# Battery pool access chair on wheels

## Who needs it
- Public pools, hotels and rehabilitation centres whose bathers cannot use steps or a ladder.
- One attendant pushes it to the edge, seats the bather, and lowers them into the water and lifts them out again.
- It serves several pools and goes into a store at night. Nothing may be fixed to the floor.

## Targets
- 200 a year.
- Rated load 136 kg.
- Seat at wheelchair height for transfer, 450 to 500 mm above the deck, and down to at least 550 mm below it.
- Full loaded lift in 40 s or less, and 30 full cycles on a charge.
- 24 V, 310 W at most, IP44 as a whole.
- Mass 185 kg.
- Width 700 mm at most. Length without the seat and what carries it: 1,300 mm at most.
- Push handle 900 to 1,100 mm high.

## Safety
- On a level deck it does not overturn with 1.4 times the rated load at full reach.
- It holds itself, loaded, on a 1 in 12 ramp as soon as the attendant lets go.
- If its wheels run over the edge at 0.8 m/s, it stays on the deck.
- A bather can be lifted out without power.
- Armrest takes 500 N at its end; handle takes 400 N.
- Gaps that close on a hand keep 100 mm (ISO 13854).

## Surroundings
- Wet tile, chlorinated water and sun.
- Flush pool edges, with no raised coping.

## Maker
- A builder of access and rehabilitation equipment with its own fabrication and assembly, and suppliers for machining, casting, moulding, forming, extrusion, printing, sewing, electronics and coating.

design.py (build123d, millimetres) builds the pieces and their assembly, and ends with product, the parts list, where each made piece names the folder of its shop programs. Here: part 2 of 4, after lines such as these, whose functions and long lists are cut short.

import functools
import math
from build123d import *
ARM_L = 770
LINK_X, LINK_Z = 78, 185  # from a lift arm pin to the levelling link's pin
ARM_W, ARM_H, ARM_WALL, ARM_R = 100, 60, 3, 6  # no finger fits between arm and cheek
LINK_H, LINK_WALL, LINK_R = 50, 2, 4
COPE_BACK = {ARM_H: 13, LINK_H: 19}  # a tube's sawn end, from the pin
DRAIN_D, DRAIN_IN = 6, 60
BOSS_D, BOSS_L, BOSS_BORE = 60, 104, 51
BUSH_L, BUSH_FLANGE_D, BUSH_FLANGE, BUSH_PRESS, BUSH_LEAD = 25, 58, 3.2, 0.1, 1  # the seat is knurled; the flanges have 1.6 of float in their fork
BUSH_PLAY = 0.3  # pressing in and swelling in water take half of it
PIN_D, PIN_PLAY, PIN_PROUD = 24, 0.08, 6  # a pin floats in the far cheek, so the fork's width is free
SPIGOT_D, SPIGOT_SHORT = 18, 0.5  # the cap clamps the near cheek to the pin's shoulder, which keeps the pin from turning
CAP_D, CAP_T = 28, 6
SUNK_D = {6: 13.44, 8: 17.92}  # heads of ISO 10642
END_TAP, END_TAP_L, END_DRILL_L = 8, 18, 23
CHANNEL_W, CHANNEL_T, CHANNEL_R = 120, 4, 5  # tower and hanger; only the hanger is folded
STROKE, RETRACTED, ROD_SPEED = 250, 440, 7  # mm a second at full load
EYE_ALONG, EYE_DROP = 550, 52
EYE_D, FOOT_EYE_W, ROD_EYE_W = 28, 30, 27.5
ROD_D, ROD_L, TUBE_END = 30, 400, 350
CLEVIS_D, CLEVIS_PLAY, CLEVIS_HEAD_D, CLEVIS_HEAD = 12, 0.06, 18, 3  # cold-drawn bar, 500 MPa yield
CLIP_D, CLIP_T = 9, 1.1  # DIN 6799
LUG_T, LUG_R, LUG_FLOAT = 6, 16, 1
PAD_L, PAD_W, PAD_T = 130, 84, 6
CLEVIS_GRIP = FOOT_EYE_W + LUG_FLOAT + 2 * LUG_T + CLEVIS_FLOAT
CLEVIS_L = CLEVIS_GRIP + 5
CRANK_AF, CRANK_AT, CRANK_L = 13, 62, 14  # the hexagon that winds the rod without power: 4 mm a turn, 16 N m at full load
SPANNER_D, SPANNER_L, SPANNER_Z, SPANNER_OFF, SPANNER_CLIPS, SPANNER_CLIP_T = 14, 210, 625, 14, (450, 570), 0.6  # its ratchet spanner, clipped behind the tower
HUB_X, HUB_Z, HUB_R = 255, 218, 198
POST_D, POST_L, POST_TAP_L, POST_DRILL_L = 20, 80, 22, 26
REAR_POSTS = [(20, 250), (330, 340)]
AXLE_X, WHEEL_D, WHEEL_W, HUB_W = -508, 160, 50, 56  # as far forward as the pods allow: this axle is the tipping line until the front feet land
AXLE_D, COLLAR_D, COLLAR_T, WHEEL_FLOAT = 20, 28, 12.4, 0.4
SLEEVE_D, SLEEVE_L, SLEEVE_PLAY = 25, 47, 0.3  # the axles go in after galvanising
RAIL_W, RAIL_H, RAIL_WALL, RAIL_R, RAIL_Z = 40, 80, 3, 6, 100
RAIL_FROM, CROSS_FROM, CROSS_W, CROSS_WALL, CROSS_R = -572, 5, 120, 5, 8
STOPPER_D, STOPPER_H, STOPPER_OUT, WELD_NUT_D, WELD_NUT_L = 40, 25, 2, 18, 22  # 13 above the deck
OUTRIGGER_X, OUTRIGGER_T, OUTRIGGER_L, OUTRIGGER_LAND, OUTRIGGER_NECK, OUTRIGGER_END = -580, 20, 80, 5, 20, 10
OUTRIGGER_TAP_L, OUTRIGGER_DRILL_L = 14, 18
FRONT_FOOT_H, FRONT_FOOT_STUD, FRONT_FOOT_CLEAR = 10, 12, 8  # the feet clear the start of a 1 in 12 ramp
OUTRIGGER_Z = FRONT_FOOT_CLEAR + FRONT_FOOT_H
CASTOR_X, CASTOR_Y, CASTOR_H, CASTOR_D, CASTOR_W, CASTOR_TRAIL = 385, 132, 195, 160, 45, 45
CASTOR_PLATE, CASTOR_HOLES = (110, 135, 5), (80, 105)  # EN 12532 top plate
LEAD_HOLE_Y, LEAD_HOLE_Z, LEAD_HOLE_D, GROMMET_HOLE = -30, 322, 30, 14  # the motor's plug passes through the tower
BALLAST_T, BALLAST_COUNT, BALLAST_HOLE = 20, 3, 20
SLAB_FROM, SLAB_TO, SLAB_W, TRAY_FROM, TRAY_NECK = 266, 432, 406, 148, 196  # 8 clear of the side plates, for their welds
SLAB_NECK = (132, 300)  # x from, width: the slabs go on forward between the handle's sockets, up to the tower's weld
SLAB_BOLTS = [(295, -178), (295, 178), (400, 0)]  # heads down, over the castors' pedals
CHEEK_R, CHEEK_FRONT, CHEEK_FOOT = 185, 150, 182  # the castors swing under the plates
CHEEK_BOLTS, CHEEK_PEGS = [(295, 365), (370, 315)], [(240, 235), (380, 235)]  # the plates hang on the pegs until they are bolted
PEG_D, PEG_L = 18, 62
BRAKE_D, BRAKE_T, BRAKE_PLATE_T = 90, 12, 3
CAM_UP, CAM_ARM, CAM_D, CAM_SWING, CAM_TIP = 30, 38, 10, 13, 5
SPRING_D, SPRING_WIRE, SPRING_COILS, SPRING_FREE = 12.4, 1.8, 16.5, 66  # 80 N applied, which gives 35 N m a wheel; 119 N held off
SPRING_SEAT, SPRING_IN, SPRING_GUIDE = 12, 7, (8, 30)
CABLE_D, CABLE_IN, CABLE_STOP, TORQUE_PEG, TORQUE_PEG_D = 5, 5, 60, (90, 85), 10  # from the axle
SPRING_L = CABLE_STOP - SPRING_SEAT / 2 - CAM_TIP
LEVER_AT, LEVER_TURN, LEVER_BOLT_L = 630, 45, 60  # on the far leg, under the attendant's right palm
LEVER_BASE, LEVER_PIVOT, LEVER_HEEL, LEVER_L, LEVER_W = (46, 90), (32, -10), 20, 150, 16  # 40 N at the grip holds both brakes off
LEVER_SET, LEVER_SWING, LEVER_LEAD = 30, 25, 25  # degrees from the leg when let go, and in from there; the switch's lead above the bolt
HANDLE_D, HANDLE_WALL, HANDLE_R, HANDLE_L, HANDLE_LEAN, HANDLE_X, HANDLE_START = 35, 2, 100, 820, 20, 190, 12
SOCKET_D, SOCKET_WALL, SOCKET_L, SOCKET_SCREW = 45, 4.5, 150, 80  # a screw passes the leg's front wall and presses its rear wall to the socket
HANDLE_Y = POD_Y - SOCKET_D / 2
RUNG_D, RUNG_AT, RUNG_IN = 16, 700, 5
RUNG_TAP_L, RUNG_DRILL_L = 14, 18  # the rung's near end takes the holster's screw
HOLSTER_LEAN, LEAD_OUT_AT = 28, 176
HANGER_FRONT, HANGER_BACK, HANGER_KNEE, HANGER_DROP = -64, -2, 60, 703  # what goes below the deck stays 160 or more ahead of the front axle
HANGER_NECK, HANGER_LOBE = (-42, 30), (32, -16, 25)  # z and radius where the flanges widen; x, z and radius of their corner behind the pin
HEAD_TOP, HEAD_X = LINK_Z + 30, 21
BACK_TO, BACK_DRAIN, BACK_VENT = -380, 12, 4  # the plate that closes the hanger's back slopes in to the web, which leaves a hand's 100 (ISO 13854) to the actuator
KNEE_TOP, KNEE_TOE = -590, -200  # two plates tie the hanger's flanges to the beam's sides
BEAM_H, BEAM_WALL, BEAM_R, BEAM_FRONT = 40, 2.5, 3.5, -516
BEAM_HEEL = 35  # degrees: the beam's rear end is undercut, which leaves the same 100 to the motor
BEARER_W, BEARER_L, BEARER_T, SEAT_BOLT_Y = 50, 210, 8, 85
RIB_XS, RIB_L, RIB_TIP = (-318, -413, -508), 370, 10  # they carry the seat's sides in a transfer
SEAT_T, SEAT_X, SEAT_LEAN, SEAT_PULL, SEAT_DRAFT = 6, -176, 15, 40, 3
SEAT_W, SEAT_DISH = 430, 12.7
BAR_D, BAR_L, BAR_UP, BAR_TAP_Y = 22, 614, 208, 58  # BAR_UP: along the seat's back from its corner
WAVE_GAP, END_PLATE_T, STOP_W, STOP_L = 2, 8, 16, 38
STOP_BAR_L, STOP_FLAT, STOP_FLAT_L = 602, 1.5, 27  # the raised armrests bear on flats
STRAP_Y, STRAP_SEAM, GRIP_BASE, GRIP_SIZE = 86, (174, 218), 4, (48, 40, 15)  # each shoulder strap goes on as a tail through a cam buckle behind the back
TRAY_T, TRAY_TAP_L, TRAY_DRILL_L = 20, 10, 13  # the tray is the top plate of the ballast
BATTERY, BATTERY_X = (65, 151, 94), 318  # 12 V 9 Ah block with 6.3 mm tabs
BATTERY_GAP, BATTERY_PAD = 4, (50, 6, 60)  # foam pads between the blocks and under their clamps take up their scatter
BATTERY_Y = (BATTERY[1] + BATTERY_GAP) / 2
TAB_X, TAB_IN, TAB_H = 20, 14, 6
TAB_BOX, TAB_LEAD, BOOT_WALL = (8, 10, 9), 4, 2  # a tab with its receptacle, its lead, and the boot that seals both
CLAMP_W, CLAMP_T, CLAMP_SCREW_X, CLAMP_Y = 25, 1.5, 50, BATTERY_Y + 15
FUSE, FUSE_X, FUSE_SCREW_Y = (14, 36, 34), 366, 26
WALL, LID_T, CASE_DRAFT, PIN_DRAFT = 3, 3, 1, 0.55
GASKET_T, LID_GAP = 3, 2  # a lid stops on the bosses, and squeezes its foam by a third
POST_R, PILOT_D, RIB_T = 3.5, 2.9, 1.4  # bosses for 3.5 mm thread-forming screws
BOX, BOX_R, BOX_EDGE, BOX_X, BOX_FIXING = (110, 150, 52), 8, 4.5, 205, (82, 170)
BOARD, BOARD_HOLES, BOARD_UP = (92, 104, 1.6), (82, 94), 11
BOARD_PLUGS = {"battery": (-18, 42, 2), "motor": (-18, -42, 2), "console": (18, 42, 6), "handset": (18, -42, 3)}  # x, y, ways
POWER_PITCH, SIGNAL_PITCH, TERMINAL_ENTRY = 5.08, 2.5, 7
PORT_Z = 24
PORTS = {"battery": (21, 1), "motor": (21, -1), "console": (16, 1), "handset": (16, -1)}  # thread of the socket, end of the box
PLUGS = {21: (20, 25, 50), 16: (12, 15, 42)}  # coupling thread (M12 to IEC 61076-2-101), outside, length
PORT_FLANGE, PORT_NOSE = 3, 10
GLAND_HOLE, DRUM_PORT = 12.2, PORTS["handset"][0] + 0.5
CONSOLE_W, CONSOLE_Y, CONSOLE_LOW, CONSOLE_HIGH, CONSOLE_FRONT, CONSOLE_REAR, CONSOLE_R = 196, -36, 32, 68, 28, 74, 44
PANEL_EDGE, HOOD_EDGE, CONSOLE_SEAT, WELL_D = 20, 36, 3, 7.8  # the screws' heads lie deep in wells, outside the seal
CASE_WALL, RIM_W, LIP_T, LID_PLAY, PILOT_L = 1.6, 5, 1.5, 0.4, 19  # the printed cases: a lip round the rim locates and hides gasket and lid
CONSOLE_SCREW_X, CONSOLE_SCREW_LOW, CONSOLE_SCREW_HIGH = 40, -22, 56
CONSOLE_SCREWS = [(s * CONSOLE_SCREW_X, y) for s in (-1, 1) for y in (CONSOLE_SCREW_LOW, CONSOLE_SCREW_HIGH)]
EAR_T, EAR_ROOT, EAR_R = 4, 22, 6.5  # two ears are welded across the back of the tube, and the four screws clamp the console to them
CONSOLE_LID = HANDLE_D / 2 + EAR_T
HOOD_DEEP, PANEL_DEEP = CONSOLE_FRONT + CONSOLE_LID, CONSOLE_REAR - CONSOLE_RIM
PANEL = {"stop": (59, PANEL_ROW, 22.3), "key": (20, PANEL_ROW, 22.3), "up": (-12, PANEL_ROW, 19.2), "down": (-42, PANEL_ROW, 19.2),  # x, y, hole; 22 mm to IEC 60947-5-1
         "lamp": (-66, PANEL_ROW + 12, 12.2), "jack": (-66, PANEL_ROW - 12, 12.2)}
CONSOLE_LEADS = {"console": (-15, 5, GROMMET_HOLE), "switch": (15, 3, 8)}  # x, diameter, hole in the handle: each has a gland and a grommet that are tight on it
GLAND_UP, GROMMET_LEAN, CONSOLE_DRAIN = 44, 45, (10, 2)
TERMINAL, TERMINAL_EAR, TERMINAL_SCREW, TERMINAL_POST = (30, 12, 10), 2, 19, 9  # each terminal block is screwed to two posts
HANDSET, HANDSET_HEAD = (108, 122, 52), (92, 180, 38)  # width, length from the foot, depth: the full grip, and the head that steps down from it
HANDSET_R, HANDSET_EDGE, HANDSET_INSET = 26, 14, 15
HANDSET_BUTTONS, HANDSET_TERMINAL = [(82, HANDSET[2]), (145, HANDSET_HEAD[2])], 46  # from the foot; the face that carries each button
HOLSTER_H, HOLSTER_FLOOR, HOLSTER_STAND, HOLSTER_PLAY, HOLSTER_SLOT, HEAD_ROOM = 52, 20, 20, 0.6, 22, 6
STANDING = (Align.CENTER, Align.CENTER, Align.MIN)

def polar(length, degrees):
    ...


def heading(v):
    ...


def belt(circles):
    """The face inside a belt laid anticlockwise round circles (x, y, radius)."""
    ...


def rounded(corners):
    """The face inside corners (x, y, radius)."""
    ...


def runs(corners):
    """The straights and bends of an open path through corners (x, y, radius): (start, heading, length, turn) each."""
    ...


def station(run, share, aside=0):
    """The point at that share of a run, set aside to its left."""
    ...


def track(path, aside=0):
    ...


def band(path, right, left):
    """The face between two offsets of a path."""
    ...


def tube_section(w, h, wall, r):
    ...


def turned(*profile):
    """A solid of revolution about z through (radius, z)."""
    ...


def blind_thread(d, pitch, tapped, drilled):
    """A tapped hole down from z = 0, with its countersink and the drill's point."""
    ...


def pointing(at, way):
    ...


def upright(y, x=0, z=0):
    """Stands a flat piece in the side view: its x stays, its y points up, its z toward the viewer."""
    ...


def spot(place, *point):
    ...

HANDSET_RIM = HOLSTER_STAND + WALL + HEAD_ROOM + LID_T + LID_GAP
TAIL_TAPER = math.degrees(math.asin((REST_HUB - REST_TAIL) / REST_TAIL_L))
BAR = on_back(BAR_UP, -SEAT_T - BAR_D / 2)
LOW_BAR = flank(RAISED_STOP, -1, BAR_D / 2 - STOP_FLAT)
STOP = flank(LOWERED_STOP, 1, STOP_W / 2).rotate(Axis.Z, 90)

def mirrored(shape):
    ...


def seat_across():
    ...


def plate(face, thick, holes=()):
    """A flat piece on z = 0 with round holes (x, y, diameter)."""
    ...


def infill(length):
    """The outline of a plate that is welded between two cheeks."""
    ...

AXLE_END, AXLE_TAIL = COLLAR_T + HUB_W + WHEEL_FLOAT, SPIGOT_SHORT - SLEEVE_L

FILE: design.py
def make_stub_axle():
    journal, spigot = (AXLE_D - PIN_PLAY) / 2, (AXLE_D - SLEEVE_PLAY) / 2
    with BuildPart() as axle:
        add(turned((0, AXLE_TAIL), (spigot - 1, AXLE_TAIL), (spigot, AXLE_TAIL + 1), (spigot, 0), (COLLAR_D / 2, 0), (COLLAR_D / 2, COLLAR_T), (journal, COLLAR_T), (journal, AXLE_END - 0.8), (journal - 0.8, AXLE_END), (0, AXLE_END)))
        with Locations(Pos(0, 0, AXLE_END), Pos(0, 0, AXLE_TAIL) * Rot(180, 0, 0)):
            add(blind_thread(END_TAP, 1.25, END_TAP_L, END_DRILL_L), mode=Mode.SUBTRACT)
    return axle.part


def make_axle_sleeve():
    r = (SLEEVE_D - SLEEVE_PLAY) / 2
    return turned((AXLE_D / 2, 0), (r - 0.3, 0), (r, -0.3), (r, -SLEEVE_L), (AXLE_D / 2, -SLEEVE_L))


def make_ballast_peg():
    return turned((0, 0), (PEG_D / 2, 0), (PEG_D / 2, PEG_L - 2), (PEG_D / 2 - 2, PEG_L), (0, PEG_L))


def make_weld_boss():
    r = WELD_NUT_D / 2
    return turned((4, -WELD_NUT_L), (r, -WELD_NUT_L), (r, -0.5), (r - 0.5, 0), (4.3, 0), (4, -0.3))


def outrigger_outline():
    """About the middle of its sole; its top edge is welded under the rail."""
    r, top, front = STOPPER_D / 2, RAIL_Z - RAIL_H / 2 - OUTRIGGER_Z, RAIL_FROM + OUTRIGGER_LAND - OUTRIGGER_X
    rear = front + OUTRIGGER_L
    return rounded([(-r, 0, 0), (r, 0, 0), (r, top - OUTRIGGER_NECK, 10), (rear, top - OUTRIGGER_END, 3), (rear, top, 0), (front, top, 0), (-r, OUTRIGGER_END, 10)])


def make_outrigger():
    with BuildPart() as outrigger:
        add(plate(outrigger_outline(), OUTRIGGER_T))
        with Locations(pointing((0, 0, OUTRIGGER_T / 2), (0, -1, 0))):
            add(blind_thread(8, 1.25, OUTRIGGER_TAP_L, OUTRIGGER_DRILL_L), mode=Mode.SUBTRACT)
    return outrigger.part


def make_handle_socket():
    with BuildPart() as socket:
        with BuildSketch(Plane.XY.offset(-SOCKET_D)):
            Circle(SOCKET_D / 2)
            Circle(SOCKET_D / 2 - SOCKET_WALL, mode=Mode.SUBTRACT)
        extrude(amount=SOCKET_D + SOCKET_L)
        split(bisect_by=Plane.XY.rotated((0, -HANDLE_LEAN, 0)))
        with Locations(pointing((0, 0, SOCKET_SCREW), (-1, 0, 0))):
            Cylinder(4.5, SOCKET_D, align=STANDING, mode=Mode.SUBTRACT)
    return socket.part


def make_ballast_slab():
    start, neck = SLAB_NECK
    half = [(start, neck / 2, 15), (SLAB_FROM, neck / 2, 15), (SLAB_FROM, SLAB_W / 2, 15), (SLAB_TO, SLAB_W / 2, 15)]
    return plate(rounded([*((x, -y, r) for x, y, r in half), *half[::-1]]), BALLAST_T, [(*p, BALLAST_HOLE) for p in [*SLAB_BOLTS, (BATTERY_X, 0)]])


def make_ballast_cheek():
    with BuildSketch() as outline:
        with Locations((HUB_X, HUB_Z)):
            Circle(CHEEK_R)
        with Locations((CHEEK_FRONT, CHEEK_FOOT)):
            Rectangle(2 * CHEEK_R, 2 * CHEEK_R, align=Align.MIN, mode=Mode.INTERSECT)
        fillet([v for v in outline.vertices() if v.X < CHEEK_FRONT + 1 or v.Y < CHEEK_FOOT + 1], 10)
    return plate(outline.face(), BALLAST_T, [*((*p, BALLAST_HOLE) for p in CHEEK_BOLTS + CHEEK_PEGS), (*REAR_POSTS[1], POST_D + 8)])


def lead_holes():
    """Where the console's and the brake switch's leads enter the handle, and where the console's leaves under the covers."""
    out = Vector(spot(Rot(0, -HANDLE_LEAN - GROMMET_LEAN, 0), 0, 0, 1))
    top = [(tuple(Vector(0, CONSOLE_Y + x, HANDLE_L) + out * HANDLE_D / 2), tuple(-out), hole, 8) for x, _, hole in CONSOLE_LEADS.values()]
    return [*top, ((0, HANDLE_Y - HANDLE_D / 2, LEAD_OUT_AT), (0, 1, 0), GROMMET_HOLE, 8)]


def handle_holes():
    """(place on the outside, way in, diameter, depth): socket screws, rung, brake lever and the leads."""
    r = HANDLE_D / 2
    holes = [((-r, s * HANDLE_Y, SOCKET_SCREW), (1, 0, 0), 9, 8) for s in (-1, 1)]
    holes += [((0, HANDLE_Y - r, RUNG_AT), (0, 1, 0), RUNG_D + 0.25, 9), ((0, -HANDLE_Y - r, RUNG_AT), (0, 1, 0), RUNG_D + 0.25, HANDLE_D + 2)]
    out, across = polar(1, LEVER_TURN), polar(1, LEVER_TURN + 90)
    holes += [(tuple(Vector(0, HANDLE_Y, LEVER_AT + up) + way * r), tuple(-way), 6.6, depth) for way, up, depth in ((across, 0, HANDLE_D + 2), (out, LEVER_LEAD, 6))]
    return [*holes, *lead_holes()]


def make_handle():
    path = runs([(-HANDLE_Y, HANDLE_START, 0), (-HANDLE_Y, HANDLE_L, HANDLE_R), (HANDLE_Y, HANDLE_L, HANDLE_R), (HANDLE_Y, HANDLE_START, 0)])
    with BuildPart() as handle:
        with BuildSketch(Plane((0, -HANDLE_Y, HANDLE_START))):
            Circle(HANDLE_D / 2)
            Circle(HANDLE_D / 2 - HANDLE_WALL, mode=Mode.SUBTRACT)
        sweep(path=Wire([Plane.YZ * edge for edge in track(path)]))
        for at, way, d, depth in handle_holes():
            with Locations(pointing(at, way)):
                Cylinder(d / 2, 2 * depth, mode=Mode.SUBTRACT)
    return handle.part


RUNG_L = 2 * HANDLE_Y + RUNG_IN - HANDLE_WALL


def make_rung():
    with BuildPart() as rung:
        Cylinder(RUNG_D / 2, RUNG_L, align=STANDING)
        with Locations((0, 0, RUNG_L)):
            add(blind_thread(6, 1, RUNG_TAP_L, RUNG_DRILL_L), mode=Mode.SUBTRACT)
    return rung.part


def make_console_ear():
    root = (0, 0, EAR_ROOT / 2)
    outline = belt([(0, CONSOLE_SCREW_LOW, EAR_R), root, (0, CONSOLE_SCREW_HIGH, EAR_R), root])
    return plate(outline, EAR_T, [(0, y, 4.5) for y in (CONSOLE_SCREW_LOW, CONSOLE_SCREW_HIGH)])


# ================================================================ arms
def coped_tube(h, wall, r):
    with BuildPart() as tube:
        with BuildSketch(Plane.YZ):
            add(tube_section(ARM_W, h, wall, r))
        extrude(amount=ARM_L / 2 - COPE_BACK[h], both=True)
        with Locations([upright(0, s * ARM_L / 2) for s in (-1, 1)]):
            Cylinder(BOSS_D / 2, BOSS_L, mode=Mode.SUBTRACT)
        with Locations([(s * (ARM_L / 2 - DRAIN_IN), 0, -h / 2) for s in (-1, 1)]):
            Cylinder(DRAIN_D / 2, 4 * wall, mode=Mode.SUBTRACT)
    return tube.part


def make_lift_arm():
    return coped_tube(ARM_H, ARM_WALL, ARM_R)


def make_levelling_link():
    return coped_tube(LINK_H, LINK_WALL, LINK_R)


def make_boss():
    half = [(BOSS_BORE / 2, BOSS_L / 2 - 0.6), (BOSS_BORE / 2 + 0.6, BOSS_L / 2), (BOSS_D / 2 - 0.5, BOSS_L / 2), (BOSS_D / 2, BOSS_L / 2 - 0.5)]
    return turned(*half, *((r, -z) for r, z in half[::-1]))


def make_bush():
    bore, seat, rim = (PIN_D + BUSH_PLAY) / 2, (BOSS_BORE + BUSH_PRESS) / 2, BUSH_FLANGE_D / 2
    flange = [(bore, 0.6 - BUSH_FLANGE), (bore + 0.6, -BUSH_FLANGE), (rim - BUSH_LEAD, -BUSH_FLANGE), (rim, BUSH_LEAD - BUSH_FLANGE), (rim, 0)]
    return turned(*flange, (seat, 0), (seat, BUSH_L - 2), (seat - 0.7, BUSH_L), (bore + 0.6, BUSH_L), (bore, BUSH_L - 0.6))


PIN_NOSE, PIN_TAIL = CHANNEL_T - SPIGOT_SHORT, CHANNEL_T - CHANNEL_W - PIN_PROUD


def make_pivot_pin():
    """Its shoulder lies at z = 0."""
    r, spigot = (PIN_D - PIN_PLAY) / 2, (SPIGOT_D - PIN_PLAY) / 2
    with BuildPart() as pin:
        add(turned((0, PIN_TAIL), (r - 2, PIN_TAIL), (r, PIN_TAIL + 2), (r, -0.8), (r - 0.8, 0), (spigot, 0), (spigot, PIN_NOSE - 0.5), (spigot - 0.5, PIN_NOSE), (0, PIN_NOSE)))
        with Locations((0, 0, PIN_NOSE)):
            add(blind_thread(END_TAP, 1.25, END_TAP_L, END_DRILL_L), mode=Mode.SUBTRACT)
    return pin.part


def make_cap():
    return turned((4.25, 0), (CAP_D / 2, 0), (CAP_D / 2, CAP_T - 2), (CAP_D / 2 - 2, CAP_T), (SUNK_D[8] / 2, CAP_T), (4.25, CAP_T - SUNK_D[8] / 2 + 4.25))


def make_lug_pad():
    return plate(rounded([(a * PAD_L / 2, b * PAD_W / 2, 10) for a, b in ((-1, -1), (1, -1), (1, 1), (-1, 1))]), PAD_T)


def make_rod_lug():
    top = EYE_DROP - ARM_H / 2 - PAD_T
    return plate(belt([(0, 0, LUG_R), (PAD_L / 2 - 14, top - 6, 3), (PAD_L / 2 - 11, top, 0), (11 - PAD_L / 2, top, 0), (14 - PAD_L / 2, top - 6, 3)]), LUG_T, [(0, 0, CLEVIS_D)])


def make_clevis_pin():
    r, head, groove = (CLEVIS_D - CLEVIS_PLAY) / 2, CLEVIS_HEAD_D / 2, CLEVIS_GRIP + CLIP_T + 0.05
    return turned((0, -CLEVIS_HEAD), (head, -CLEVIS_HEAD), (head, 0), (r, 0), (r, CLEVIS_GRIP), (CLIP_D / 2, CLEVIS_GRIP), (CLIP_D / 2, groove), (r, groove), (r, CLEVIS_L - 0.8), (r - 0.8, CLEVIS_L), (0, CLEVIS_L))


# ================================================================ hanger
HEAD_SLOPE = heading(Vector(HEAD_X - HANGER_FRONT, HEAD_TOP - HANGER_KNEE))
HANGER_PINS = [(0, 0), (LINK_X, LINK_Z)]
BROW_L = 171
BACK_FOOT = Vector(HANGER_BACK - 2 * CHANNEL_T - 2, -HANGER_DROP)
BACK_RUN = Vector(HANGER_FRONT + CHANNEL_T, BACK_TO) - BACK_FOOT


def hanger_outline():
    fold = CHANNEL_T + CHANNEL_R + 1
    cheek = [(HANGER_FRONT + fold, HANGER_KNEE + fold * math.tan(math.radians(HEAD_SLOPE)), 0), (HANGER_FRONT + fold, HANGER_KNEE, 0), (HANGER_FRONT, HANGER_KNEE, 0)]
    back = [(HANGER_BACK, -HANGER_DROP, 0), (HANGER_BACK, *HANGER_NECK), HANGER_LOBE, (LINK_X + 40, HEAD_TOP, 30)]
    return rounded([(HANGER_FRONT, -HANGER_DROP, 0), *back, (HEAD_X, HEAD_TOP, 12), *cheek])


def make_hanger():
    inner, half, far = HANGER_FRONT + CHANNEL_T, CHANNEL_W / 2 - CHANNEL_T, 2 * LINK_X
    with BuildPart() as hanger:
        with BuildSketch():
            add(band(runs([(far, half, 0), (inner, half, CHANNEL_R), (inner, -half, CHANNEL_R), (far, -half, 0)]), -CHANNEL_T, 0))
        extrude(amount=HANGER_DROP + 1, both=True)
        with BuildSketch(Plane.XZ):
            add(hanger_outline())
        extrude(amount=CHANNEL_W, both=True, mode=Mode.INTERSECT)
        with Locations([upright(0, x, z) for x, z in HANGER_PINS]):
            Cylinder(SPIGOT_D / 2, 2 * CHANNEL_W, mode=Mode.SUBTRACT)
            Cylinder(PIN_D / 2, CHANNEL_W, align=(Align.CENTER, Align.CENTER, Align.MAX), mode=Mode.SUBTRACT)
    return hanger.part


def make_hanger_brow():
    with BuildPart() as brow:
        add(plate(infill(BROW_L), CHANNEL_T))
        chamfer(brow.edges().filter_by(Axis.Z).group_by(Axis.X)[0], 3)
    return brow.part


def make_hanger_back():
    """Its top corners are cut back where it runs into the hanger's bends."""
    length, half = BACK_RUN.length, CHANNEL_W / 2 - CHANNEL_T
    side = [(0, half), (length + length * CHANNEL_R / BACK_RUN.X, half), (length, half - CHANNEL_R)]
    return plate(Face(Wire.make_polygon([*((x, -y) for x, y in side), *side[::-1]])), CHANNEL_T, [(0, 0, 2 * BACK_DRAIN), (length, 0, 2 * BACK_VENT)])


def make_knee_plate():
    rear, low = HANGER_BACK - CHANNEL_T, -HANGER_DROP - BEAM_H + BEAM_R + CHANNEL_T
    heel = rear + (low + HANGER_DROP) * math.tan(math.radians(BEAM_HEEL))
    return plate(rounded([(KNEE_TOE, low, 8), (heel, low, 8), (rear, -HANGER_DROP, 8), (rear, KNEE_TOP, 8), (HANGER_FRONT, KNEE_TOP, 30), (KNEE_TOE, -HANGER_DROP, 8)]), CHANNEL_T)


def make_seat_rib():
    """It straddles the beam, and its top follows the seat's underside; y = 0 is the seat's face."""
    section, top, fork = seat_across(), -SEAT_T - BEARER_T, CHANNEL_W / 2 + 1
    first, last, low = station(section[0], 0, -SEAT_T), station(section[-1], 1, -SEAT_T), top - BEAM_H + CHANNEL_T
    below = Wire.make_polygon([last, (last.X, 2 * low), (first.X, 2 * low), first], close=False)
    half = [(fork, top, 1), (fork, low, 0), (fork + 12, low, 20), (RIB_L / 2, -RIB_TIP, 5), (RIB_L / 2, 2 * SEAT_DISH, 0)]
    with BuildSketch() as outline:
        add(Face(Wire([*track(section, -SEAT_T), *below.edges()])))
        add(rounded([*((-y, z, r) for y, z, r in half[::-1]), *half]), mode=Mode.INTERSECT)
    return plate(outline.face(), CHANNEL_T)


def make_seat_beam():
    with BuildPart() as beam:
        with BuildSketch(Plane.YZ.offset(BEAM_FRONT)):
            add(tube_section(CHANNEL_W, BEAM_H, BEAM_WALL, BEAM_R))
        extrude(amount=HANGER_BACK - BEAM_FRONT)
        split(bisect_by=Plane(Pos(HANGER_BACK, 0, BEAM_H / 2) * Rot(0, BEAM_HEEL - 90, 0)))
    return beam.part


def make_seat_bearer():
    outline = rounded([(a * BEARER_W / 2, b * BEARER_L / 2, 8) for a, b in ((-1, -1), (1, -1), (1, 1), (-1, 1))])
    return plate(outline, BEARER_T, [(0, s * SEAT_BOLT_Y, 6) for s in (-1, 1)])


def make_bar_bracket():
    web = HANGER_FRONT - BAR.X
    with BuildSketch() as outline:
        add(rounded([(LOW_BAR.X, LOW_BAR.Y, 0), (LOW_BAR.X, LOW_BAR.Y - 18, 3), (web, LOW_BAR.Y - 30, 0), (web, 24, 0), (4, 18, 3), (0, 0, 0)]))
        with Locations((0, 0), LOW_BAR):
            Circle(BAR_D / 2, mode=Mode.SUBTRACT)
    return plate(outline.face(), END_PLATE_T)


def make_end_plate():
    with BuildSketch() as outline:
        add(belt([(0, 0, 21), (LOW_BAR.X, LOW_BAR.Y, 20), (STOP.X, STOP.Y, 20)]))
        with Locations(STOP):
            Rectangle(STOP_W + 0.4, STOP_W + 0.4, rotation=-TAIL_TAPER, mode=Mode.SUBTRACT)
    return plate(outline.face(), END_PLATE_T, [(0, 0, BAR_D + 0.3), (LOW_BAR.X, LOW_BAR.Y, BAR_D + 0.3)])


def make_armrest_bar():
    with BuildPart() as bar:
        Cylinder(BAR_D / 2, BAR_L)
        with Locations(Pos(0, 0, BAR_L / 2), Pos(0, 0, -BAR_L / 2) * Rot(180, 0, 0)):
            add(blind_thread(END_TAP, 1.25, END_TAP_L, END_DRILL_L), mode=Mode.SUBTRACT)
        with Locations([pointing((0, 0, s * y), (1, 0, 0)) for y in (BAR_TAP_Y, STRAP_Y) for s in (-1, 1)]):
            Cylinder(3, 2 * BAR_D, mode=Mode.SUBTRACT)
    return bar.part

def make_stop_bar():
    with BuildPart() as bar:
        Cylinder(BAR_D / 2, STOP_BAR_L)
        with Locations([(BAR_D / 2, 0, s * STOP_BAR_L / 2) for s in (-1, 1)]):
            Box(2 * STOP_FLAT, BAR_D, 2 * STOP_FLAT_L, mode=Mode.SUBTRACT)
    return bar.part


def make_stop_peg():
    with BuildPart() as stop:
        Box(STOP_W, STOP_W, STOP_L, align=STANDING)
    return stop.part


# ================================================================ electrics
def corners(size, inset=0):
    return [(a * (size[0] / 2 - inset), b * (size[1] / 2 - inset)) for a in (-1, 1) for b in (-1, 1)]


def tray_screws():
    return [(BOX_X + x, y) for x, y in corners(BOX_FIXING)] + [(BATTERY_X + a * CLAMP_SCREW_X, b * CLAMP_Y) for a in (-1, 1) for b in (-1, 1)] + [(FUSE_X, FUSE_SCREW_Y)]


def tray_outline():
    half = [(TRAY_FROM, TRAY_NECK / 2, 15), (SLAB_FROM, TRAY_NECK / 2, 15), (SLAB_FROM, SLAB_W / 2, 15), (SLAB_TO - 4, SLAB_W / 2, 15)]
    with BuildSketch() as outline:
        add(rounded([*((x, -y, r) for x, y, r in half), *half[::-1]]))
        with Locations((BATTERY_X, 0)):
            RectangleRounded(BATTERY[0] + 2, 2 * BATTERY_Y + BATTERY[1] + 0.4, 3, mode=Mode.SUBTRACT)
    return outline.face()


def make_tray():
    with BuildPart() as tray:
        add(plate(tray_outline(), TRAY_T, [(*p, BALLAST_HOLE) for p in SLAB_BOLTS]))
        with Locations([(x, y, TRAY_T) for x, y in tray_screws()]):
            add(blind_thread(5, 0.8, TRAY_TAP_L, TRAY_DRILL_L), mode=Mode.SUBTRACT)
    return tray.part


def clamp_path():
    x, low, high, r = (BATTERY[0] + CLAMP_T) / 2, TRAY_T + CLAMP_T / 2, BATTERY[2] + BATTERY_GAP + CLAMP_T / 2, 1.5 * CLAMP_T
    return [(-CLAMP_SCREW_X - 8, low, 0), (-x, low, r), (-x, high, r), (x, high, r), (x, low, r), (CLAMP_SCREW_X + 8, low, 0)]


def make_battery_clamp():
    with BuildPart() as clamp:
        extrude(band(runs(clamp_path()), -CLAMP_T / 2, CLAMP_T / 2), CLAMP_W / 2, both=True)
        with Locations([pointing((s * CLAMP_SCREW_X, TRAY_T, 0), (0, 1, 0)) for s in (-1, 1)]):
            Cylinder(3, 4 * CLAMP_T, mode=Mode.SUBTRACT)
    return clamp.part


BOX_SCREWS = corners(BOX, 13)


def drafted(size, r, edge, wall=0):
    """A moulded case's body, from its rim at z = 0 up to its face; with a wall, the room inside it."""
    with BuildPart() as body:
        with BuildSketch():
            RectangleRounded(size[0] - 2 * wall, size[1] - 2 * wall, r - wall)
        extrude(amount=size[2] - wall, taper=CASE_DRAFT)
        fillet(body.edges().group_by(Axis.Z)[-1], edge - wall)
    return body.part


def peg(r, length):
    """A boss or a core pin, drafted from its tip at z = 0."""
    return turned((0, 0), (r, 0), (r + length * math.tan(math.radians(PIN_DRAFT)), length), (0, length))


def pilot(depth):
    """A boss's cored hole, up from its mouth at z = 0."""
    return turned((0, 0), (PILOT_D / 2, 0), (PILOT_D / 2 - depth * math.tan(math.radians(PIN_DRAFT)), depth), (0, depth))


def to_corner(x, y):
    return Pos(x, y) * Rot(0, 0, heading(Vector(math.copysign(1, x), math.copysign(1, y))))


def tub(size, r, edge, screws, proud):
    """A case with a boss for each screw, tied to its corner by a rib; the bosses stand proud of the rim."""
    with BuildPart() as case:
        add(drafted(size, r, edge))
        add(drafted(size, r, edge, WALL), mode=Mode.SUBTRACT)
        with BuildPart():
            for place in (to_corner(*p) for p in screws):
                with BuildSketch(Plane(place)):
                    Rectangle(r + 12, RIB_T, align=(Align.MIN, Align.CENTER))
                extrude(amount=size[2], taper=-PIN_DRAFT)
            add(drafted(size, r, edge, 1), mode=Mode.INTERSECT)
        with Locations([(*p, -proud) for p in screws]):
            add(peg(POST_R, size[2] + proud - WALL / 2))
    return case.part


def on_face(size):
    """Lays a case on its face, rim up."""
    return Pos(0, 0, size[2]) * Rot(0, 180, 0)


def on_end(size, x, z, end):
    """A place on the drafted end wall of a case that lies on its face."""
    lean = math.tan(math.radians(CASE_DRAFT))
    return pointing((x, end * (size[1] / 2 - (size[2] - z) * lean), z), (0, end, -lean))


def gasket(size, r, screws):
    with BuildSketch() as ring:
        RectangleRounded(*size[:2], r)
        RectangleRounded(size[0] - 2 * WALL, size[1] - 2 * WALL, r - WALL, mode=Mode.SUBTRACT)
        with Locations([to_corner(*p) for p in screws]):
            Circle(POST_R + 3.25)
            Rectangle(r + 12, 4, align=(Align.MIN, Align.CENTER))
        RectangleRounded(*size[:2], r, mode=Mode.INTERSECT)
    return plate(ring.sketch, GASKET_T, [(*p, 2 * POST_R + 0.5) for p in screws])


def pierced(size, r, thick, screws, d):
    with BuildSketch() as outline:
        RectangleRounded(*size[:2], r)
    return plate(outline.sketch, thick, [(*p, d) for p in screws])


def drilled(blank, holes):
    with BuildPart() as case:
        add(blank)
        for place, d in holes:
            with Locations(place):
                Cylinder(d / 2, 3 * WALL, mode=Mode.SUBTRACT)
    return case.part


BOX_PORTS = {name: on_end(BOX, BOARD_PLUGS[name][0], PORT_Z, end) for name, (_, end) in PORTS.items()}
BOARD_SCREWS = corners(BOARD_HOLES)


def make_control_box():
    """A stock enclosure with fixing lugs outside its seal, supplied drilled for the sockets."""
    with BuildPart() as box:
        with BuildSketch():
            with Locations([(s * BOX_FIXING[0] / 2, 0) for s in (-1, 1)]):
                SlotCenterToCenter(BOX_FIXING[1], 14, rotation=90)
            with Locations(corners(BOX_FIXING)):
                Circle(2.75, mode=Mode.SUBTRACT)
        extrude(amount=WALL)
        add(on_face(BOX) * tub(BOX, BOX_R, BOX_EDGE, BOX_SCREWS, proud=LID_GAP))
        add([on_face(BOX) * Pos(*p, -LID_GAP) * pilot(BOX[2] / 2) for p in BOX_SCREWS], mode=Mode.SUBTRACT)
        with Locations([Pos(*p, BOARD_UP) * Rot(180, 0, 0) for p in BOARD_SCREWS]):
            add(peg(3, BOARD_UP - WALL))
        with Locations([(*p, BOARD_UP) for p in BOARD_SCREWS]):
            Cylinder(1.15, 2 * (BOARD_UP - 2), mode=Mode.SUBTRACT)
    return drilled(box.part, [(BOX_PORTS[name], d + 0.2) for name, (d, _) in PORTS.items()])


def make_box_gasket():
    return gasket(BOX, BOX_R, BOX_SCREWS)


def make_box_lid():
    return pierced(BOX, BOX_R, LID_T, BOX_SCREWS, 4)


def make_control_board():
    return pierced(BOARD, 3, BOARD[2], BOARD_SCREWS, 3.2)


# a printed case is made of lobes: (width, from y, to y, depth, corner radius, edge radius)
PANEL_FORM = [(CONSOLE_W, -CONSOLE_LOW, CONSOLE_HIGH, PANEL_DEEP, CONSOLE_R, PANEL_EDGE)]
HOOD_FORM = [(CONSOLE_W, -CONSOLE_LOW, CONSOLE_HIGH, HOOD_DEEP, CONSOLE_R, HOOD_EDGE)]
HANDSET_FORM = [(w, start, end, deep, HANDSET_R, HANDSET_EDGE) for start, (w, end, deep) in ((0, HANDSET), (HANDSET[1] / 2, HANDSET_HEAD))]
HANDSET_SCREWS = [(s * (w / 2 - HANDSET_INSET), y) for s in (-1, 1) for w, y in ((HANDSET[0], HANDSET_INSET), (HANDSET_HEAD[0], HANDSET_HEAD[1] - HANDSET_INSET))]
HANDSET_GLAND = pointing((0, 0, (HANDSET[2] - HANDSET_EDGE) / 2 + WALL), (0, -1, 0))
TERMINALS = [Pos(0, y, deep - WALL - TERMINAL_POST) * Rot(180, 0, 0) for y, deep in ((GLAND_UP, PANEL_DEEP), (HANDSET_TERMINAL, HANDSET[2]))]
LID_INSET = LIP_T + LID_PLAY


def case_outline(form, inset=0):
    with BuildSketch() as outline:
        for w, start, end, _, r, _ in form:
            with Locations((0, (start + end) / 2)):
                RectangleRounded(w - 2 * inset, end - start - 2 * inset, r - inset)
    return outline.sketch


def pillow(form, wall=0, face=0, below=0):
    """A printed case's body, from its rim at z = 0 up to its face; with walls, the room inside it."""
    with BuildPart() as body:
        for lobe in form:
            with BuildPart() as one:
                extrude(Pos(0, 0, -below) * case_outline([lobe], wall), lobe[3] - face + below)
                fillet(one.edges().group_by(Axis.Z)[-1], lobe[5] - wall)
    return body.part


def tabs(screws, r):
    """An eye round each screw, with a tongue to the nearer of the rim's ends."""
    middle = sum(y for _, y in screws) / len(screws)
    with BuildSketch() as eyes:
        with Locations([(x, y + math.copysign(HANDSET_INSET, y - middle) / 2) for x, y in screws]):
            SlotCenterToCenter(HANDSET_INSET, 2 * r, rotation=90)
    return eyes.sketch


def sealed_case(form, screws, boss, terminal):
    """The rim and each boss squeeze the gasket, and a collar on each boss stops the lid."""
    with BuildPart() as case:
        add(pillow(form))
        add(pillow(form, CASE_WALL, WALL), mode=Mode.SUBTRACT)
        extrude(case_outline(form) - case_outline(form, RIM_W), WALL)
        extrude(case_outline(form) - case_outline(form, LIP_T), LID_PLAY - LID_GAP - LID_T)
        with BuildPart():
            extrude(tabs(screws, POST_R / 2), WALL)
            with Locations(screws):
                Cylinder(boss, form[0][3], align=STANDING)
            add(pillow(form, 1, 1), mode=Mode.INTERSECT)
        with Locations([(*p, -LID_GAP) for p in screws]):
            Cylinder(POST_R, LID_GAP, align=STANDING)
        with Locations([terminal * Pos(s * TERMINAL_SCREW, 0, -TERMINAL_POST) for s in (-1, 1)]):
            Cylinder(POST_R, TERMINAL_POST, align=STANDING)
            Cylinder(1.2, TERMINAL_POST, align=STANDING, mode=Mode.SUBTRACT)
    return case.part


def case_gasket(form, screws):
    with BuildSketch() as ring:
        add(case_outline(form) - case_outline(form, RIM_W + 1))
        add(tabs(screws, POST_R + 3.25))
        add(case_outline(form, LID_INSET), mode=Mode.INTERSECT)
    return plate(ring.sketch, GASKET_T, [(*p, 2 * POST_R + 0.5) for p in screws])


def make_console_front():
    """A domed hood, from its rim on the lid at z = 0 up to its face. Each end has a saddle for the tube, which bends away under the near one."""
    seat, reach = HANDLE_D / 2 + 0.5, CONSOLE_W / 2 + HANDLE_D
    tube = runs([(-reach, 0, 0), (HANDLE_Y + CONSOLE_Y, 0, HANDLE_R), (HANDLE_Y + CONSOLE_Y, -reach, 0)])
    with BuildPart() as front:
        add(pillow(HOOD_FORM))
        add(pillow(HOOD_FORM, CASE_WALL, CASE_WALL), mode=Mode.SUBTRACT)
        with BuildPart():
            with Locations([(*p, EAR_T) for p in CONSOLE_SCREWS]):
                Cylinder(POST_R, HOOD_DEEP, align=STANDING)
            extrude(Pos(0, 0, EAR_T + 1) * tabs(CONSOLE_SCREWS, CASE_WALL / 2), HOOD_DEEP)
            add(pillow(HOOD_FORM, 1, 1), mode=Mode.INTERSECT)
        with BuildSketch(Plane.YZ.offset(-reach)):
            add(belt([(-seat - 2, -seat, 0), (seat + 2, -seat, 0), (0, CONSOLE_LID, seat)]))
        sweep(path=Pos(0, 0, CONSOLE_LID) * Rot(-HANDLE_LEAN, 0, 0) * Wire(track(tube)), mode=Mode.SUBTRACT)
        with Locations(CONSOLE_SCREWS):
            Cylinder(PILOT_D / 2, PILOT_L, align=STANDING, mode=Mode.SUBTRACT)
        with Locations((0, -CONSOLE_LOW, 0)):
            Box(CONSOLE_DRAIN[0], 4 * WALL, 2 * CONSOLE_DRAIN[1], mode=Mode.SUBTRACT)
    return front.part


def make_console_panel():
    with BuildPart() as panel:
        add(sealed_case(PANEL_FORM, CONSOLE_SCREWS, WELL_D / 2 + CASE_WALL, TERMINALS[0]))
        with Locations([(*p, CONSOLE_SEAT) for p in CONSOLE_SCREWS]):
            Cylinder(WELL_D / 2, PANEL_DEEP, align=STANDING, mode=Mode.SUBTRACT)
            Cylinder(2, 4 * CONSOLE_SEAT, mode=Mode.SUBTRACT)
    return drilled(panel.part, [(Pos(x, y, PANEL_DEEP), d) for x, y, d in PANEL.values()])


def make_console_gasket():
    return case_gasket(PANEL_FORM, CONSOLE_SCREWS)


def make_console_lid():
    return plate(case_outline(PANEL_FORM, LID_INSET), LID_T, [*((*p, 4) for p in CONSOLE_SCREWS), *((x, GLAND_UP, GLAND_HOLE) for x, _, _ in CONSOLE_LEADS.values())])


def make_handset_case():
    with BuildPart() as case:
        add(sealed_case(HANDSET_FORM, HANDSET_SCREWS, POST_R + 0.5, TERMINALS[1]))
        with Locations([(*p, -LID_GAP) for p in HANDSET_SCREWS]):
            Cylinder(PILOT_D / 2, PILOT_L, align=STANDING, mode=Mode.SUBTRACT)
    return drilled(case.part, [(HANDSET_GLAND, GLAND_HOLE), *((Pos(0, *p), PANEL["up"][2]) for p in HANDSET_BUTTONS)])


def make_handset_gasket():
    return case_gasket(HANDSET_FORM, HANDSET_SCREWS)


def make_handset_lid():
    return plate(case_outline(HANDSET_FORM, LID_INSET), LID_T, [(*p, 4) for p in HANDSET_SCREWS])


def make_holster():
    """A cup round the handset's foot, slotted for its lead. Its origin lies in the handle's leg, with z outward."""
    foot, room = Pos(0, HOLSTER_PLAY - HOLSTER_FLOOR, HANDSET_RIM), HANDSET_RIM - HOLSTER_STAND
    with BuildPart() as holster:
        add(foot * pillow(HANDSET_FORM[:1], -HOLSTER_PLAY - CASE_WALL, -HOLSTER_PLAY - CASE_WALL, room))
        add(foot * pillow(HANDSET_FORM[:1], -HOLSTER_PLAY, -HOLSTER_PLAY, room - WALL), mode=Mode.SUBTRACT)
        split(bisect_by=Plane.XZ.offset(HOLSTER_FLOOR + CASE_WALL - HOLSTER_H))
        with Locations((0, 0, 8)):
            Cylinder(HOLSTER_FLOOR, HOLSTER_STAND - 8, align=STANDING)
        with Locations(Rot(0, 0, -HOLSTER_LEAN - HANDLE_LEAN) * Rot(90, 0, 0)):
            Cylinder(HANDLE_D / 2, 100, mode=Mode.SUBTRACT)
        with Locations(Pos(0, -HOLSTER_FLOOR, HANDSET_RIM) * HANDSET_GLAND):
            Cylinder(HOLSTER_SLOT / 2, 3 * WALL, mode=Mode.SUBTRACT)
        with Locations((0, 0, HANDSET_RIM + HANDSET_GLAND.position.Z)):
            Box(CABLE_D + 2, 3 * HOLSTER_H, HANDSET[2], align=STANDING, mode=Mode.SUBTRACT)
        with Locations((0, 0, HANDSET_RIM)):  # the screw and its washer pass the front wall
            Cylinder(HOLSTER_SLOT / 2 - 1, 2 * HANDSET[2], align=STANDING, mode=Mode.SUBTRACT)
        Cylinder(3.3, 2 * (HOLSTER_STAND + WALL) + 1, mode=Mode.SUBTRACT)
    return holster.part


# ================================================================ bought units
def make_actuator_case():
    with BuildPart() as case:
        with BuildSketch(Plane.XZ):
            Circle(EYE_D / 2)
            Rectangle(17, EYE_D, align=(Align.MIN, Align.CENTER))
            Circle(CLEVIS_D / 2, mode=Mode.SUBTRACT)
        extrude(amount=FOOT_EYE_W / 2, both=True)
        with BuildSketch(Plane.YZ.offset(17)):
            Circle(28)
        extrude(amount=13)
        with BuildPart() as gears:  # worm gear, thrust bearing and wrap-spring brake
            with BuildSketch(Plane.YZ.offset(30)):
                RectangleRounded(100, 86, 26)
            extrude(amount=95)
            fillet(gears.edges().filter_by(Plane.YZ), 10)
        with BuildPart() as motor:
            with BuildSketch(Plane.YZ.offset(52)):
                add(rounded([(-38, -146, 16), (38, -146, 16), (49, 0, 0), (-49, 0, 0)]))
            extrude(amount=70, dir=(1, 0, 0))
        with BuildSketch(Plane.YZ.offset(84)):  # the case's gasket flange
            add(rounded([(-41, -148, 18), (41, -148, 18), (53, 45, 27), (-53, 45, 27)]))
        extrude(amount=6, dir=(1, 0, 0))
        for start, end, w, h in ((125, 156, 62.5, 50.5), (156, TUBE_END, 50, 38)):
            with BuildSketch(Plane.YZ.offset(start)):
                RectangleRounded(w, h, 16)
            extrude(amount=end - start)
        with BuildSketch(Plane.XZ.offset(50)):  # the hand drive's hexagon, drawn as part of the case
            with Locations((CRANK_AT, 0)):
                RegularPolygon(CRANK_AF / 2, 6, major_radius=False)
        extrude(amount=CRANK_L)
        with BuildSketch(Plane.YZ.offset(RETRACTED - ROD_L)):
            Circle(ROD_D / 2 + 0.05)
        extrude(amount=TUBE_END, mode=Mode.SUBTRACT)
    return case.part


def make_actuator_rod():
    with BuildPart() as rod:
        with BuildSketch(Plane.YZ.offset(-ROD_L)):
            Circle(ROD_D / 2)
        extrude(amount=ROD_L - 19)
        with Locations([(0, s * (ROD_EYE_W / 2 + 5), 0) for s in (-1, 1)]):
            Box(160, 10, 2 * ROD_D, mode=Mode.SUBTRACT)
        with BuildSketch(Plane.XZ):
            Circle(EYE_D / 2)
            Rectangle(19, EYE_D, align=(Align.MAX, Align.CENTER))
            Circle(CLEVIS_D / 2, mode=Mode.SUBTRACT)
        extrude(amount=ROD_EYE_W / 2, both=True)
    return rod.part


def make_rescue_spanner():
    """Its ring lies about z, and its handle along -y."""
    with BuildPart() as spanner:
        Cylinder(SPANNER_D, 10)
        Cylinder(SPANNER_D / 2, SPANNER_L, rotation=(90, 0, 0), align=STANDING)
        with BuildSketch():
            RegularPolygon(CRANK_AF / 2 + 0.1, 6, major_radius=False)
        extrude(amount=SPANNER_D, both=True, mode=Mode.SUBTRACT)
    return spanner.part


def make_spanner_clip():
    """It stands on z = 0, and holds a handle that lies along y."""
    r = SPANNER_D / 2
    with BuildPart() as clip:
        with BuildSketch(Plane.XZ):
            with Locations((0, SPANNER_OFF)):
                Circle(r + SPANNER_CLIP_T)
            Rectangle(2 * r - 3 + 2 * SPANNER_CLIP_T, SPANNER_OFF, align=(Align.CENTER, Align.MIN))
            with Locations((0, SPANNER_OFF)):
                Circle(r - 0.02, mode=Mode.SUBTRACT)
            with Locations((0, SPANNER_CLIP_T)):
                Rectangle(2 * r - 3, 3 * SPANNER_OFF, align=(Align.CENTER, Align.MIN), mode=Mode.SUBTRACT)
        extrude(amount=r, both=True)
        Cylinder(2.65, 4, mode=Mode.SUBTRACT)
    return clip.part


def wheel(d, width, hub, bore):
    r, w = d / 2, width / 2
    half = [(bore / 2, hub / 2), (bore / 2 + 12, hub / 2), (bore / 2 + 14, 5), (r - 28, 5), (r - 24, w), (r, w)]
    with BuildPart() as part:
        add(turned(*half, *((a, -z) for a, z in half[::-1])))
        fillet(part.edges().filter_by(GeomType.CIRCLE).group_by(SortBy.RADIUS)[-1], 12)
    return part.part


def make_front_wheel():
    r = BRAKE_D / 2
    with BuildPart() as front:
        add(wheel(WHEEL_D, WHEEL_W, HUB_W, AXLE_D))
        add(turned((r, 0), (r + 3, 0), (r + 3, -WHEEL_W / 2), (r, -WHEEL_W / 2)))  # the drum
    return front.part


def make_far_brake_plate():
    """The back plate with its shoes, torque peg, and the cable stop that seats and guides the spring; z = 0 is the side plate."""
    r, under = BRAKE_D / 2, BRAKE_T - BRAKE_PLATE_T
    with BuildPart() as back:
        with BuildSketch(Plane.XY.offset(under)):
            add(belt([(0, 0, r + 5), (*TORQUE_PEG, 14)]))
            with Locations((CAM_TIP + SPRING_L, CAM_UP + CAM_ARM - SPRING_SEAT / 2 - 4)):
                Rectangle(BRAKE_D, BRAKE_D, align=(Align.MAX, Align.MIN), mode=Mode.SUBTRACT)
        extrude(amount=BRAKE_PLATE_T)
        add(turned((r - 9, BRAKE_T), (r - 0.1, BRAKE_T), (r - 0.1, BRAKE_T + 20), (r - 9, BRAKE_T + 20)))
        Cylinder(COLLAR_D / 2 + 6, under, align=STANDING)
        with Locations(TORQUE_PEG):
            add(turned((0, -8), (TORQUE_PEG_D / 2 - 1, -8), (TORQUE_PEG_D / 2, -7), (TORQUE_PEG_D / 2, 0), (8, 0), (8, under), (0, under)))
        with Locations(pointing((CABLE_STOP, CAM_UP + CAM_ARM, SPRING_IN), (-1, 0, 0))):
            Box(SPRING_SEAT, SPRING_SEAT, SPRING_SEAT)
            Cylinder(SPRING_GUIDE[0] / 2, SPRING_SEAT / 2 + SPRING_GUIDE[1], align=STANDING)
            Cylinder(CABLE_D / 2 + 0.2, SPRING_SEAT + 2 * SPRING_GUIDE[1], mode=Mode.SUBTRACT)
        Cylinder(COLLAR_D / 2 + 0.05, 3 * BRAKE_T, mode=Mode.SUBTRACT)
        with Locations((0, CAM_UP)):
            Cylinder(CAM_D / 2 + 0.05, 2 * BRAKE_T, mode=Mode.SUBTRACT)
    return back.part


def make_near_brake_plate():
    return mirrored(make_far_brake_plate())


def make_brake_arm():
    with BuildPart() as arm:
        with BuildSketch(Plane.XY.offset(CABLE_IN)):
            add(belt([(0, 0, 8), (0, CAM_ARM, CAM_TIP - 1)]))
        extrude(amount=3, both=True)
        with Locations((0, 0, CABLE_IN)):
            Cylinder(CAM_D / 2, BRAKE_T - CABLE_IN, align=STANDING)
        with Locations((0, CAM_ARM, SPRING_IN)):  # the spring's seat, which also takes the cable's nipple
            Box(2 * CAM_TIP, SPRING_SEAT, SPRING_SEAT)
    return arm.part


def make_brake_spring():
    r = SPRING_D / 2
    return turned((r - SPRING_WIRE, 0), (r, 0), (r, SPRING_L), (r - SPRING_WIRE, SPRING_L))


def make_lever_base():
    """Its origin lies on the handle's leg, which runs along z; it holds the cables' balance bar, and a switch that is shut while the lever is let go."""
    (w, high), (x, z), leg = LEVER_BASE, LEVER_PIVOT, HANDLE_D / 2 + 0.2
    nose = x + LEVER_HEEL + 10
    with BuildPart() as base:
        with BuildSketch():
            add(rounded([(-10, -w / 2, 2), (16, -w / 2, 12), (nose, -LEVER_W + 3, 4), (nose, LEVER_W - 3, 4), (16, w / 2, 12), (-10, w / 2, 2)]))
            with Locations((-leg, 0)):
                SlotCenterToCenter(2 * leg, 2 * leg, mode=Mode.SUBTRACT)
        extrude(amount=high / 2, both=True)
        with Locations((leg + 2, 0, z - 20)):
            Box(2 * x, LEVER_W + 0.4, high, align=(Align.MIN, Align.CENTER, Align.MIN), mode=Mode.SUBTRACT)
        with Locations(upright(0, x, z)):
            Cylinder(4, LEVER_W + 2)
        with Locations([(x + LEVER_HEEL, s * (CABLE_D + 1) / 2, -high / 2) for s in (-1, 1)]):
            Cylinder(CABLE_D / 2 + 0.2, high / 2, mode=Mode.SUBTRACT)
        Cylinder(3.3, 2 * w, rotation=(90, 0, 0), mode=Mode.SUBTRACT)
    return base.part


def make_brake_lever():
    """About its pivot, as let go. Pressed to the leg, its heel lifts both cables; nothing latches it there."""
    tip = polar(LEVER_L, 90 - LEVER_SET)
    with BuildPart() as lever:
        with BuildSketch(Plane.XZ):
            add(belt([(0, 0, 9), (tip.X, tip.Y, 11)]))
            add(belt([(0, 0, 8), (LEVER_HEEL, 0, 4)]))
            Circle(4.05, mode=Mode.SUBTRACT)
        extrude(amount=LEVER_W / 2, both=True)
    return lever.part


def make_castor_wheel():
    return wheel(CASTOR_D, CASTOR_W, CASTOR_W + 6, 12.1)


def make_castor_plate():
    with BuildPart() as top:
        with BuildSketch():
            RectangleRounded(*CASTOR_PLATE[:2], 12)
            with GridLocations(*CASTOR_HOLES, 2, 2):
                Circle(5.5, mode=Mode.SUBTRACT)
        extrude(amount=-CASTOR_PLATE[2])
        add(turned((0, -CASTOR_PLATE[2]), (40, -CASTOR_PLATE[2]), (40, -14), (8, -14), (8, -20.1), (12, -20.1), (12, -24), (0, -24)))
    return top.part


def make_castor_fork():
    axle, inner = (CASTOR_TRAIL, CASTOR_D / 2 - CASTOR_H), CASTOR_W / 2 + 3.3
    with BuildPart() as fork:
        add(turned((8.05, -14), (42, -14), (42, -20), (8.05, -20)))
        with BuildSketch(Plane.XZ.offset(inner), Plane.XZ.offset(-inner - 4)):
            add(belt([(-28, -18, 0), (*axle, 15), (60, -26, 8)]))
        extrude(amount=4)
        with Locations(upright(0, *axle)):
            Cylinder(6, 2 * inner + 16)
        with Locations((36, 0, -19)):  # total-lock pedal
            Box(78, 2 * inner + 2, 5, align=(Align.MIN, Align.CENTER, Align.MAX))
    return fork.part


def make_stopper():
    return turned((0, -STOPPER_H), (STOPPER_D / 2 - 3, -STOPPER_H), (STOPPER_D / 2, 3 - STOPPER_H), (STOPPER_D / 2, 0), (4, 0), (4, 16), (0, 16))


def make_front_foot():
    r = STOPPER_D / 2
    return turned((0, -FRONT_FOOT_H), (r - 1, -FRONT_FOOT_H), (r, 1 - FRONT_FOOT_H), (r, 0), (4, 0), (4, FRONT_FOOT_STUD), (0, FRONT_FOOT_STUD))


def make_rail_plug():
    with BuildPart() as plug:
        with BuildSketch():
            RectangleRounded(RAIL_H, RAIL_W, RAIL_R)
        extrude(amount=4)
        with BuildSketch():
            add(tube_section(RAIL_H - 2 * RAIL_WALL, RAIL_W - 2 * RAIL_WALL, 2, RAIL_R - RAIL_WALL))
        extrude(amount=-14)
    return plug.part


def make_battery():
    with BuildPart() as battery:
        Box(*BATTERY, align=STANDING)
        fillet(battery.edges().filter_by(Axis.Z), 3)
        with Locations([(s * TAB_X, BATTERY[1] / 2 - TAB_IN, BATTERY[2]) for s in (-1, 1)]):
            Box(*TAB_BOX, align=STANDING)  # tab with its insulated receptacle
    return battery.part


def make_tab_boot():
    """It stands on a battery's lid over a tab's receptacle, and is drawn shut on the lead, which leaves along x."""
    w, length, high = TAB_BOX
    with BuildPart() as boot:
        Box(w + 2 * BOOT_WALL, length + 2 * BOOT_WALL, high + BOOT_WALL, align=STANDING)
        Box(w, length, high, align=STANDING, mode=Mode.SUBTRACT)
        with Locations(pointing((w / 2, 0, TAB_H), (1, 0, 0))):
            Cylinder(TAB_LEAD / 2, 4 * BOOT_WALL, mode=Mode.SUBTRACT)
    return boot.part


def make_battery_pad():
    with BuildPart() as pad:
        Box(*BATTERY_PAD, align=(Align.CENTER, Align.MIN, Align.CENTER))
    return pad.part


def make_fuse_holder():
    with BuildPart() as holder:
        Box(*FUSE, align=STANDING)
        fillet(holder.edges().filter_by(Axis.Z), 3)
        with BuildSketch():
            with Locations((0, FUSE_SCREW_Y / 2)):
                SlotCenterToCenter(FUSE_SCREW_Y, 11, rotation=90)
            with Locations((0, FUSE_SCREW_Y)):
                Circle(2.65, mode=Mode.SUBTRACT)
        extrude(amount=CLAMP_T)
    return holder.part


def make_power_terminal():
    with BuildPart() as terminal:
        Box(2 * POWER_PITCH, 11.2, 18, align=STANDING)
    return terminal.part


def make_header(ways):
    with BuildPart() as header:
        Box((ways + 1) * SIGNAL_PITCH, 5.75, 10, align=STANDING)
    return header.part


def make_port(d):
    """A sealed panel socket, with its flange on z = 0."""
    nose, top = PLUGS[d][0] / 2, PORT_FLANGE + PORT_NOSE
    return panel_switch(d, [(d / 2 + 2.5, 0), (d / 2 + 2.5, PORT_FLANGE), (nose, PORT_FLANGE), (nose, top - 0.5), (nose - 0.5, top), (0, top)])


def make_plug(d):
    """The plug for that socket, with its coupling ring."""
    thread, outside, length = PLUGS[d]
    r, ring = outside / 2, PORT_NOSE + 4
    return turned((thread / 2, 0), (r, 0), (r, ring), (r - 1.5, ring), (r - 1.5, length - 12), (0.6 * r, length), (0, length), (0, PORT_NOSE + 0.5), (thread / 2, PORT_NOSE + 0.5))


BARRELS = {22: (1, 22, 32), 21: (1, 10, 14), 19: (1, 14, 21), 16: (1.5, 10, 14), 12: (0.75, 12, 19)}  # thread: pitch, its length, depth to the terminals
NUT_T = 4


def panel_switch(d, head):
    """A switch or lamp whose bezel stands on z = 0, with its threaded barrel and its terminals."""
    _, barrel, deep = BARRELS[d]
    with BuildPart() as switch:
        add(turned((0, -barrel), (d / 2 - 0.5, -barrel), (d / 2, 0.5 - barrel), (d / 2, 0), *head))
        with Locations((0, 0, -barrel)):
            Box(0.75 * d, 0.5 * d, deep - barrel, align=(Align.CENTER, Align.CENTER, Align.MAX))
    return switch.part


def make_stop_button():
    return panel_switch(22, [(14.5, 0), (14.5, 10), (11, 10), (11, 16), (19, 16), (19, 23), (13, 28), (0, 29)])


def make_key_switch():
    with BuildPart() as switch:
        add(panel_switch(22, [(14.5, 0), (14.5, 10), (10, 12), (0, 12)]))
        with Locations((0, 0, 20)):
            Cylinder(10, 2.5, rotation=(0, 90, 0))
    return switch.part


def make_battery_lamp():
    return panel_switch(12, [(7.5, 0), (7.5, 2), (4, 4), (0, 4.5)])


def make_push_button():
    return panel_switch(19, [(11, 0), (11, 2), (8, 2), (8, 4), (0, 4.5)])


def make_panel_nut(d):
    with BuildPart() as nut:
        with BuildSketch():
            RegularPolygon(d / 2 + 1.5, 6, major_radius=False)
            Circle(d / 2, mode=Mode.SUBTRACT)
        extrude(amount=NUT_T)
    return nut.part


def make_charge_socket():
    return panel_switch(12, [(8, 0), (8, 2), (2.8, 2), (2.8, -9), (0, -9)])


def make_socket_bung():
    return turned((0, -5), (2.6, -5), (2.85, -4), (2.85, 0), (5.5, 0), (5.5, 2), (0, 2))


def make_terminal_block():
    with BuildPart() as block:
        Box(*TERMINAL, align=STANDING)
        with BuildSketch():
            SlotCenterToCenter(2 * TERMINAL_SCREW, 8)
            with GridLocations(2 * TERMINAL_SCREW, 0, 2, 1):
                Circle(1.6, mode=Mode.SUBTRACT)
        extrude(amount=TERMINAL_EAR)
    return block.part


def make_gland(lead):
    """Its seal is drawn shut on a lead of that diameter."""
    with BuildPart() as gland:
        add(turned((3.4, -8), (6, -8), (6, 5.5), (8.4, 5.5), (8.4, 16), (6, 22), (lead / 2, 22), (lead / 2, 14), (3.4, 12)))
        with BuildSketch():
            RegularPolygon(7.5, 6, major_radius=False)
            Circle(3.4, mode=Mode.SUBTRACT)
        extrude(amount=3.5)
    return gland.part


def make_grommet(hole, bore, wall):
    r = hole / 2
    return turned((bore / 2, 2), (r + 2.5, 2), (r + 2.5, 0), (r, 0), (r, -wall), (r + 0.9, -wall), (r - 0.6, -wall - 2.5), (bore / 2, -wall - 2.5))


# ================================================================ standard parts
def screw(d, length, head, key=0, sunk=0):
    """A screw with the given head profile, and a hexagon socket in it."""
    with BuildPart() as part:
        add(turned((0, -length), (d / 2 - 0.5, -length), (d / 2, 0.5 - length), (d / 2, -sunk), *head))
        with BuildSketch(Plane.XY.offset(head[-1][1])):
            RegularPolygon(key / 2, 6, major_radius=False)
        extrude(amount=-0.4 * d, mode=Mode.SUBTRACT)
    return part.part


def make_cap_screw(length):
    return screw(6, length, [(5, 0), (5, 5.4), (4.5, 6), (0, 6)], 5)


def make_button_screw(d, length):
    r, h = {5: 4.75, 6: 5.25}[d], 0.55 * d
    return screw(d, length, [(r, 0), (r, 0.15 * h), (0.8 * r, 0.65 * h), (0.45 * r, h), (0, h)], d - 2)


def make_sunk_screw(d, length):
    return screw(d, length, [(SUNK_D[d] / 2, 0), (0, 0)], {6: 4, 8: 5}[d], (SUNK_D[d] - d) / 2)


def make_tapping_screw(d, length):
    r, h = 0.95 * d, 0.83 * d
    with BuildPart() as part:
        add(turned((0, -length), (0.1 * d, -length), (d / 2, 0.8 * d - length), (d / 2, 0), (r, 0), (r, 0.55 * h), (0.65 * r, h), (0, h)))
        with Locations(Pos(0, 0, h), Pos(0, 0, h) * Rot(0, 0, 90)):
            Box(d, 0.2 * d, h, mode=Mode.SUBTRACT)
    return part.part


FLATS, NUTS = {6: 10, 8: 13, 10: 16, 16: 24}, {6: 5.2, 8: 6.8, 16: 14.8}
